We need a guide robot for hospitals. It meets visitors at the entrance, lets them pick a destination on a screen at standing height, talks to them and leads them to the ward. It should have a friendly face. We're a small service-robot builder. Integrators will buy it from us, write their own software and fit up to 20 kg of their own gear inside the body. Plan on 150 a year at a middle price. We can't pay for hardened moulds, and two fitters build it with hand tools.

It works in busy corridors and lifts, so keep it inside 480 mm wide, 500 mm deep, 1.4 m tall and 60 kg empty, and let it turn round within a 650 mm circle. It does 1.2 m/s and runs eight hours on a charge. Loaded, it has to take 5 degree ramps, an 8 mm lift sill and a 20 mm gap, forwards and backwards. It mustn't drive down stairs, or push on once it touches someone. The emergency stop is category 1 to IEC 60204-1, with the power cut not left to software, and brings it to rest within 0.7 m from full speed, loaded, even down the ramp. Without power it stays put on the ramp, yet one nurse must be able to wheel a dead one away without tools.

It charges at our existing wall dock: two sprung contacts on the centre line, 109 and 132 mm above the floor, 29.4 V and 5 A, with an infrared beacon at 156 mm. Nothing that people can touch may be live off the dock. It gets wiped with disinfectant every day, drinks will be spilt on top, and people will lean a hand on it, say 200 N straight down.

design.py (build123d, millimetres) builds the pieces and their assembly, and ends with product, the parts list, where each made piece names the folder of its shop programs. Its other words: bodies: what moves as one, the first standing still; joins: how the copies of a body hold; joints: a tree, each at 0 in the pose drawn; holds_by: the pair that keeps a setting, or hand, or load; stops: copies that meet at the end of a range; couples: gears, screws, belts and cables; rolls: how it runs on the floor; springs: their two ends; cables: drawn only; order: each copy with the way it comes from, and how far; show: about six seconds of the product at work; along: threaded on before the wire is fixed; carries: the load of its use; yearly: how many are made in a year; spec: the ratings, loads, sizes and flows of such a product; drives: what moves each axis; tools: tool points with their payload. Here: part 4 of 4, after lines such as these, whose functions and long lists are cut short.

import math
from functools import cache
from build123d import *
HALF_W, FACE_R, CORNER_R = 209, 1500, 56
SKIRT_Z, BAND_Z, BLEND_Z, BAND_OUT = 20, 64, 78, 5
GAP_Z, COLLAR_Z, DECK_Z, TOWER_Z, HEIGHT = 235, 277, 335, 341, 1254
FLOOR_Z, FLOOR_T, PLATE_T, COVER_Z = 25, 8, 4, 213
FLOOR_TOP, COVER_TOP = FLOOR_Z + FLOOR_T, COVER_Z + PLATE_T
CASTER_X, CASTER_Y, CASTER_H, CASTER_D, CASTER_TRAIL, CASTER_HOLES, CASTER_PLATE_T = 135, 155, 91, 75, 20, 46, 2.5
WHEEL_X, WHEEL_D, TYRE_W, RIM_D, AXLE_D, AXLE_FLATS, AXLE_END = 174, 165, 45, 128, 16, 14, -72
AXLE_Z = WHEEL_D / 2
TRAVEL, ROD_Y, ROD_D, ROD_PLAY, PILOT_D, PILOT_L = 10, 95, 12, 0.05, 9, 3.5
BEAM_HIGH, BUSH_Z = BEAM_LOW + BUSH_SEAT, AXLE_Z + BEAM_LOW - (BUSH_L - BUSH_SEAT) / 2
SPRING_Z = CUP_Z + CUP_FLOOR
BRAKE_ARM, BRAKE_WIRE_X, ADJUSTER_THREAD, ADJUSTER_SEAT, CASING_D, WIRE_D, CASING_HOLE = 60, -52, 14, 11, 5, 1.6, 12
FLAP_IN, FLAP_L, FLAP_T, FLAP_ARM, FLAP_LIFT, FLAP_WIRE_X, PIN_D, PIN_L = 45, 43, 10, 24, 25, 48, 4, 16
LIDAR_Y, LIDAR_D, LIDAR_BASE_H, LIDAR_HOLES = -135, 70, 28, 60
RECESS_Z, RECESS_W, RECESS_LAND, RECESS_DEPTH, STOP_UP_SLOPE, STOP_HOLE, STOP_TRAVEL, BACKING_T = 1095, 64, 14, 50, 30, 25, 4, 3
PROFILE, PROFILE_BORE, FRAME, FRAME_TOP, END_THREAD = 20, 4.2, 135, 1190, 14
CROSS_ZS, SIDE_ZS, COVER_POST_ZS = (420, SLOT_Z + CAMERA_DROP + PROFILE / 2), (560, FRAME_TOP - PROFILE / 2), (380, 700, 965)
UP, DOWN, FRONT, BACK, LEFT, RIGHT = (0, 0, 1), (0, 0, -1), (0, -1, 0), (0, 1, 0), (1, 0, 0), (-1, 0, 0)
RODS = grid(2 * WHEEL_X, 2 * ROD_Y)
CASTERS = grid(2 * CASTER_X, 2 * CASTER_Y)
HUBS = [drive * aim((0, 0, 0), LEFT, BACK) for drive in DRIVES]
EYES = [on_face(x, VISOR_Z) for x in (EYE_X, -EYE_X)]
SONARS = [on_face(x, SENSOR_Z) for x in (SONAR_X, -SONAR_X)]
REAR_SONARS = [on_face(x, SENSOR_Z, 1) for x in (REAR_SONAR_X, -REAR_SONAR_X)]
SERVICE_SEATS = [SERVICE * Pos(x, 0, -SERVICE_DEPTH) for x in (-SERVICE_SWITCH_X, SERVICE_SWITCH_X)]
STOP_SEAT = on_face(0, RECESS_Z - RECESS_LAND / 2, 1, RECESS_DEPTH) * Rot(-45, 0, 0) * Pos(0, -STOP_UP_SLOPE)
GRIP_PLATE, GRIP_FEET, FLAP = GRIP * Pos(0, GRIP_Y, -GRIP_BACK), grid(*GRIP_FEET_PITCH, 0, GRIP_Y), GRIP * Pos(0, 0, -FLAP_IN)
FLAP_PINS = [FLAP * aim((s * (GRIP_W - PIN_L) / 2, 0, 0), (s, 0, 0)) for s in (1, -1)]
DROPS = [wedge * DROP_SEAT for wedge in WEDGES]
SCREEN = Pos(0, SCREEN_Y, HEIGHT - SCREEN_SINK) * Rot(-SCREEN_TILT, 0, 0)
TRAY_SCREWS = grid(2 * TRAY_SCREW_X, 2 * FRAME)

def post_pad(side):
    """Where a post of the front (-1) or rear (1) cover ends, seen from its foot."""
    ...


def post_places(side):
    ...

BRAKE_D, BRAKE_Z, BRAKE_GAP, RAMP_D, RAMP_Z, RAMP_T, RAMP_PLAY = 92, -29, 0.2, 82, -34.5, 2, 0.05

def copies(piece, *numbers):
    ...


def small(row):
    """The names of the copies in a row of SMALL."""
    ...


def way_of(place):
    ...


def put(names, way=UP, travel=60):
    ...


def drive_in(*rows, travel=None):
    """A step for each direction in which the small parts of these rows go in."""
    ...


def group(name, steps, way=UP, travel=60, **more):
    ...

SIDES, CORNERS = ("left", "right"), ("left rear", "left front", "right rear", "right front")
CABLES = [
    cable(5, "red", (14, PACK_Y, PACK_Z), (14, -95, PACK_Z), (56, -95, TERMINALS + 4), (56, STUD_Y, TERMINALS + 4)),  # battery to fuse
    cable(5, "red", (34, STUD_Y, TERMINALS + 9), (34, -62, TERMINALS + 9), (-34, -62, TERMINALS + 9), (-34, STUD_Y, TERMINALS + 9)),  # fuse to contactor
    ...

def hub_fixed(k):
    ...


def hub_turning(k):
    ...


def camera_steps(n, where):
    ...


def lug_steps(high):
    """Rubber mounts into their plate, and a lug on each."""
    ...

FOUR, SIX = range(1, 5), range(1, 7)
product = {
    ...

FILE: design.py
    "joints": [
        # A suspension rests where the floor's push meets its two springs; it droops below 0 only over a dip.
        *[joint for k, (side, x) in enumerate(zip(SIDES, (WHEEL_X, -WHEEL_X))) for joint in (
            {"name": f"{side} suspension", "type": "slide", "on": "chassis", "moves": f"{side} carrier", "at": [x, ROD_Y, AXLE_Z + BEAM_HIGH], "axis": UP, "range": [-TRAVEL, TRAVEL], "holds_by": "load"},
            {"name": f"{side} wheel", "type": "hinge", "on": f"{side} carrier", "moves": f"{side} wheel", "at": [x, 0, AXLE_Z], "axis": LEFT})],
        *[joint for corner, (x, y) in zip(CORNERS, CASTERS) for joint in (
            {"name": f"{corner} swivel", "type": "hinge", "on": "chassis", "moves": f"{corner} fork", "at": [x, y, CASTER_H - 10], "axis": UP},
            {"name": f"{corner} roll", "type": "hinge", "on": f"{corner} fork", "moves": f"{corner} wheel", "at": [x, y + CASTER_TRAIL, CASTER_D / 2], "axis": LEFT})],
        {"name": "lidar", "type": "hinge", "on": "chassis", "moves": "lidar head", "at": [0, LIDAR_Y, COVER_TOP + 20], "axis": UP},
        {"name": "stop button", "type": "slide", "on": "chassis", "moves": "stop button", "at": list(STOP_SEAT.position), "axis": [-v for v in way_of(STOP_SEAT)], "range": [0, STOP_TRAVEL],
         "holds_by": ["Stop switch-1", "Stop button-1"]},
        {"name": "release", "type": "hinge", "on": "chassis", "moves": "release lever", "at": list(FLAP.position), "axis": LEFT, "range": [0, FLAP_LIFT], "holds_by": "hand"},
        *[{"name": f"{side} brake lever", "type": "hinge", "on": f"{side} carrier", "moves": f"{side} brake lever", "at": list((hub * Pos(0, 0, RAMP_Z + RAMP_T / 2)).position), "axis": LEFT}
          for side, hub in zip(SIDES, HUBS)],
    ],
    "couples": [{"follows": f"{side} brake lever", "drive": "release", "ratio": FLAP_ARM / BRAKE_ARM, "cable": True} for side in SIDES],
    "stops": [
        *[stop for k, side in enumerate(SIDES) for stop in (
            {"joint": f"{side} suspension", "at": -TRAVEL, "between": [f"Guide bush-{2 * k + 1}", f"Buffer-{2 * k + 1}"]},
            {"joint": f"{side} suspension", "at": TRAVEL, "between": [f"Spring ring-{2 * k + 1}", f"Buffer-{2 * k + 5}"]})],
        {"joint": "stop button", "at": STOP_TRAVEL, "between": ["Stop button-1", "Stop switch-1"]},
        *[{"joint": "release", "at": angle, "between": ["Release lever-1", "Grip pocket-1"]} for angle in (0, FLAP_LIFT)],
    ],
    "springs": [{"copy": f"Spring-{k + 1}", "from": [f"{SIDES[k // 2]} carrier", [x, y, SPRING_Z]], "to": ["chassis", [x, y, COVER_Z]]} for k, (x, y) in enumerate(RODS)],
    "drives": [
        *[{"joint": f"{side} wheel", "by": [f"Hub stator-{k + 1}", f"Hub rotor-{k + 1}"], "rated": 5, "peak": 12, "speed": 834, "brake": True} for k, side in enumerate(SIDES)],
        {"joint": "lidar", "by": ["Lidar base-1", "Lidar head-1"], "rated": 0.01, "peak": 0.02, "speed": 3600, "brake": False},
    ],
    "rolls": {"along": FRONT, "wheels": [*[[f"{side} wheel", f"Tyre-{k + 1}"] for k, side in enumerate(SIDES)], *[[f"{corner} roll", f"Caster wheel-{k + 1}"] for k, corner in enumerate(CORNERS)]]},
    # The payload is an allowance for equipment fitted in the tower
    "tools": [{"on": "Upper deck-1", "at": [0, 0, TOWER_Z], "payload_kg": 20}],
    "carries": [{"on": ["Upper deck-1"], "newtons": 200}],
    "cables": CABLES,
    "order": [
        put("Floor plate-1"), put(copies("Pocket ring", *FOUR)), put(copies("Pocket lid", *FOUR)), put(copies("Pocket post", *FOUR)), *drive_in("pocket post feet"),
        *[put([f"Caster {part}-{n}" for part in ("plate", "fork", "wheel")], DOWN, 100) for n in FOUR], *drive_in("casters", travel=100),
        put("Bumper switch-1", FRONT, 20), put("Bumper switch-2", BACK, 20),
        *[put(f"Corner switch-{k + 1}", (math.copysign(1, x), math.copysign(1, y), 0), 20) for k, (x, y) in enumerate(CASTERS)], *lug_steps(False),
        *drive_in("board standoffs"), put(["Control board-1", "Power board-1"]), *drive_in("boards"),
        *group("battery box", [put("Battery box-1"), *drive_in("box nuts"), put("Battery socket-1", FRONT, 30), put(["Motor driver-1", "Contactor-1", "Fuse holder-1"]),
                               *drive_in("battery socket", "switchgear")], UP, 190),
        *drive_in("box"), put(copies("Chassis post", 1, 2), UP, 190), *drive_in("post feet"),
        *[step for n in FOUR for step in group(f"rod {n}", [put(f"Guide rod-{n}"), put(f"Rod seat-{n}", DOWN, 70), put(f"Buffer-{n}", UP, 135)])], *drive_in("rod feet"),
        *[step for k, side in enumerate(SIDES) for step in group(f"{side} drive", [
            put(f"Wheel carrier-{k + 1}"), put(copies("Guide bush", 2 * k + 1, 2 * k + 2)), put(copies("Circlip", 4 * k + 1, 4 * k + 3), DOWN, 10), put(copies("Circlip", 4 * k + 2, 4 * k + 4), UP, 10),
            put(copies("Spring ring", 2 * k + 1, 2 * k + 2)), put(copies("Spring cup", 2 * k + 1, 2 * k + 2)), put(f"Cable adjuster-{k + 1}", UP, 15),
            put([*hub_fixed(k), *hub_turning(k), f"Brake lever-{k + 1}"], DOWN, 100), put(f"Axle cap-{k + 1}", DOWN, 80), *drive_in(f"{side} clamp")], UP, 220)],
        put(copies("Spring", *FOUR), UP, 70), put(copies("Buffer", 5, 6, 7, 8), UP, 15),
        *group("cover plate", [put("Cover plate-1"), put(copies("Gap post", *FOUR)), *drive_in("gap post feet", "service nuts", "bond lug", "bond"), put(["Cable bush-1", *copies("Casing bush", 1, 2)]),
                               *group("base camera", camera_steps(1, "base"), DOWN), *drive_in("base bracket"),
                               put(["Lidar base-1", "Lidar head-1"], FRONT, 120), *drive_in("lidar", "liner standoffs"), *lug_steps(True)]),
        *drive_in("post heads", "rod heads"),
        *group("service panel", [
            put("Service panel-1"), *[put(f"Sonar-{k + 3}", [-v for v in way_of(place)], 30) for k, place in enumerate(REAR_SONARS)], *drive_in("rear sonars"),
            *[step for name, nut, place in zip(("Main switch-1", "Charger socket-1"), copies("Panel nut", 1, 2), SERVICE_SEATS) for step in (put(name, way_of(place)), put(nut, [-v for v in way_of(place)]))]], BACK),
        {"put": small("service panel"), "path": [[0, 0, -70], [0, 60, 0]]},
        *group("front base cover", [
            put("Front base cover-1"), put(["Camera pane-1", "Contact insulator-1"], BACK, 230), put(copies("Charging strip", 1, 2), FRONT, 20),
            *drive_in("strips", "terminal lugs", "terminal washers", "terminals"), put("Dock receiver-1", BACK, 30),
            *[put(f"{piece}-{k + 1}", [-v for v in way_of(place)], 30) for piece in ("Sonar bezel", "Sonar") for k, place in enumerate(SONARS)], *drive_in("sonars"),
            put("Base seam strip-1", RIGHT, 30), put("Base seam strip-2", LEFT, 30)], FRONT, 260),
        *drive_in("front base cover"),
        put("Gap liner-1", UP, 110), put("Lidar apron-1"), *drive_in("liner"),

        *group("tower frame", [
            put("Upper deck-1"), put("Cable bush-2"), put(copies("Upright", 1, 3)), put(small("upright feet")[::2], DOWN, 19), put(small("grip slot nuts"), UP, 425),
            put(small("panel slot nuts")[1::2], UP, 335), put(small("panel slot nuts")[::2], UP, 275),
            *[step for k, place in enumerate(post_places(1)) for step in group(f"post {k + 1}", [
                put(f"Cover post-{k + 1}"), put(small("rear post inserts")[k], FRONT, 12), put(small("rear pad inserts")[k], way_of(place * post_pad(1)), 12)], BACK, 20)],
            *drive_in("rear posts"), put(copies("Upright", 2, 4)), put(small("upright feet")[1::2], DOWN, 19),
            *[put(small("strap slot nuts")[2 * k:2 * k + 2], UP, FRAME_TOP + 10 - z) for k, z in enumerate(COVER_POST_ZS)], put(copies("Cover strap", 1, 2, 3), FRONT, 20), *drive_in("straps"),
            *[step for n, way in ((1, BACK), (2, FRONT)) for step in group(f"tray rail {n}", [put(f"Cross member-{n}"), put(small("tray slot nuts")[n - 1], LEFT, 65), put(small("tray slot nuts")[n + 1], RIGHT, 65)], way, 30)],
            put("Cross member-3", BACK, 30), put("Cross member-4", FRONT, 30), put(copies("Cross member", 5, 7), LEFT, 30), put(copies("Cross member", 6, 8), RIGHT, 30),
            *drive_in("cross members", "collar standoffs"),
            *group("collar", [put("Collar-1"), put(copies("Sensor wedge", *FOUR)), *[put(f"Drop sensor-{k + 1}", way_of(place), 30) for k, place in enumerate(DROPS)], *drive_in("drop sensors")], DOWN, 70),
            *drive_in("collar")], UP, 70),
        *drive_in("gap post heads"),
        {"group": "tray", "steps": [put("Electronics tray-1"), *drive_in("tray nuts"), put("Cable bush-3"), put("Computer-1"), put("Fan-1", BACK), *drive_in("computer", "fan")]},
        {"put": ["@tray"], "path": [[0, 0, 12], [0, -380, 0]]}, *[{"put": [name], "path": [[0, 0, 110], [0, math.copysign(120, y), 0]]} for name, (_, y) in zip(small("tray"), TRAY_SCREWS)],
        *group("speakers", [put("Speaker panel-1"), *drive_in("panel nuts"), put("Cable bush-4"), put(copies("Speaker", 1, 2), BACK), *drive_in("speakers")], BACK, 100), *drive_in("panel"),
        *group("grip", [put("Grip pocket-1"), put("Release lever-1", BACK), *[put(f"Flap pin-{k + 1}", way_of(place), 20) for k, place in enumerate(FLAP_PINS)],
                        put("Grip plate-1", FRONT, 20), *drive_in("grip")], BACK), *drive_in("grip plate"),
        *group("tower camera", camera_steps(2, "tower"), FRONT), *drive_in("tower bracket"),
        *drive_in("cap washers"),
        *group("top", [put("Top cap-1"), put(["Top inset-1", "Cap beam-1", "Screen frame-1"], DOWN, 70),
                       *group("seal", [put("Seal ledge-1"), put("Seal spacer-1"), put("Cap seal-1")], DOWN, 70), *drive_in("cap inserts"),
                       put("Screen gasket-1", way_of(SCREEN)), put("Touch screen-1", way_of(SCREEN)), put("Microphone array-1", DOWN), *drive_in("screen", "microphones", "cap standoffs")]),
        *drive_in("cap"),
        *group("front cover", [
            put("Front cover-1"), put(["Face frame-1", "Camera pane-2", *copies("Face post", *SIX)], BACK, 230), *drive_in("front post inserts"),
            *[put(f"{piece}-{k + 1}", [s * v for v in way_of(eye)], 30) for piece, s in (("Eye ring", 1), ("Eye board", -1)) for k, eye in enumerate(EYES)], *drive_in("eyes"),
            put("Visor-1", FRONT, 30), put(["Seam strip-1", "Antenna-1"], RIGHT, 30), put(["Seam strip-2", "Antenna-2"], LEFT, 30),
            put(copies("Shoulder gutter", 1, 2), BACK, 30)], FRONT, 260),
        *drive_in("front posts", travel=380),  # through the open back of the tower
        *group("rear cover", [put("Rear cover-1"), put("Switch backing-1", [-v for v in way_of(STOP_SEAT)], 20), put(["Stop switch-1", "Stop button-1"], way_of(STOP_SEAT), 100),
                              put("Panel nut-3", [-v for v in way_of(STOP_SEAT)], 45)], BACK, 240), *drive_in("rear cover"),
        put("Battery-1", BACK, 280), *group("battery bar", [put("Battery bar-1"), put("Battery pad-1", FRONT, 15)], BACK), *drive_in("battery bar"),
        put("Rear base cover-1", BACK, 240), *drive_in("rear base cover"),
    ],
    "show": [
        {"light": True, "seconds": 0.5},
        {"move": {"roll": 500, "lidar": 1080}, "seconds": 2},
        {"move": {"left suspension": 8, "right suspension": 8, "roll": 600, "lidar": 1440}, "seconds": 0.6},
        {"move": {"left suspension": 0, "right suspension": 0, "roll": 700, "lidar": 1800}, "seconds": 0.6},
        {"move": {**{f"{corner} swivel": 180 for corner in CORNERS}, "lidar": 2160}, "seconds": 0.8},
        {"move": {"roll": 0, "lidar": 3240}, "seconds": 2},
    ],
    "spec": {"size": [2 * (HALF_W + BAND_OUT), None, HEIGHT], "grams": 50000, "volts": 25.2, "watts": 80, "run_hours": 8,
             "loads": [{"joint": f"{side} wheel", "newton_metres": 12} for side in SIDES]},
}
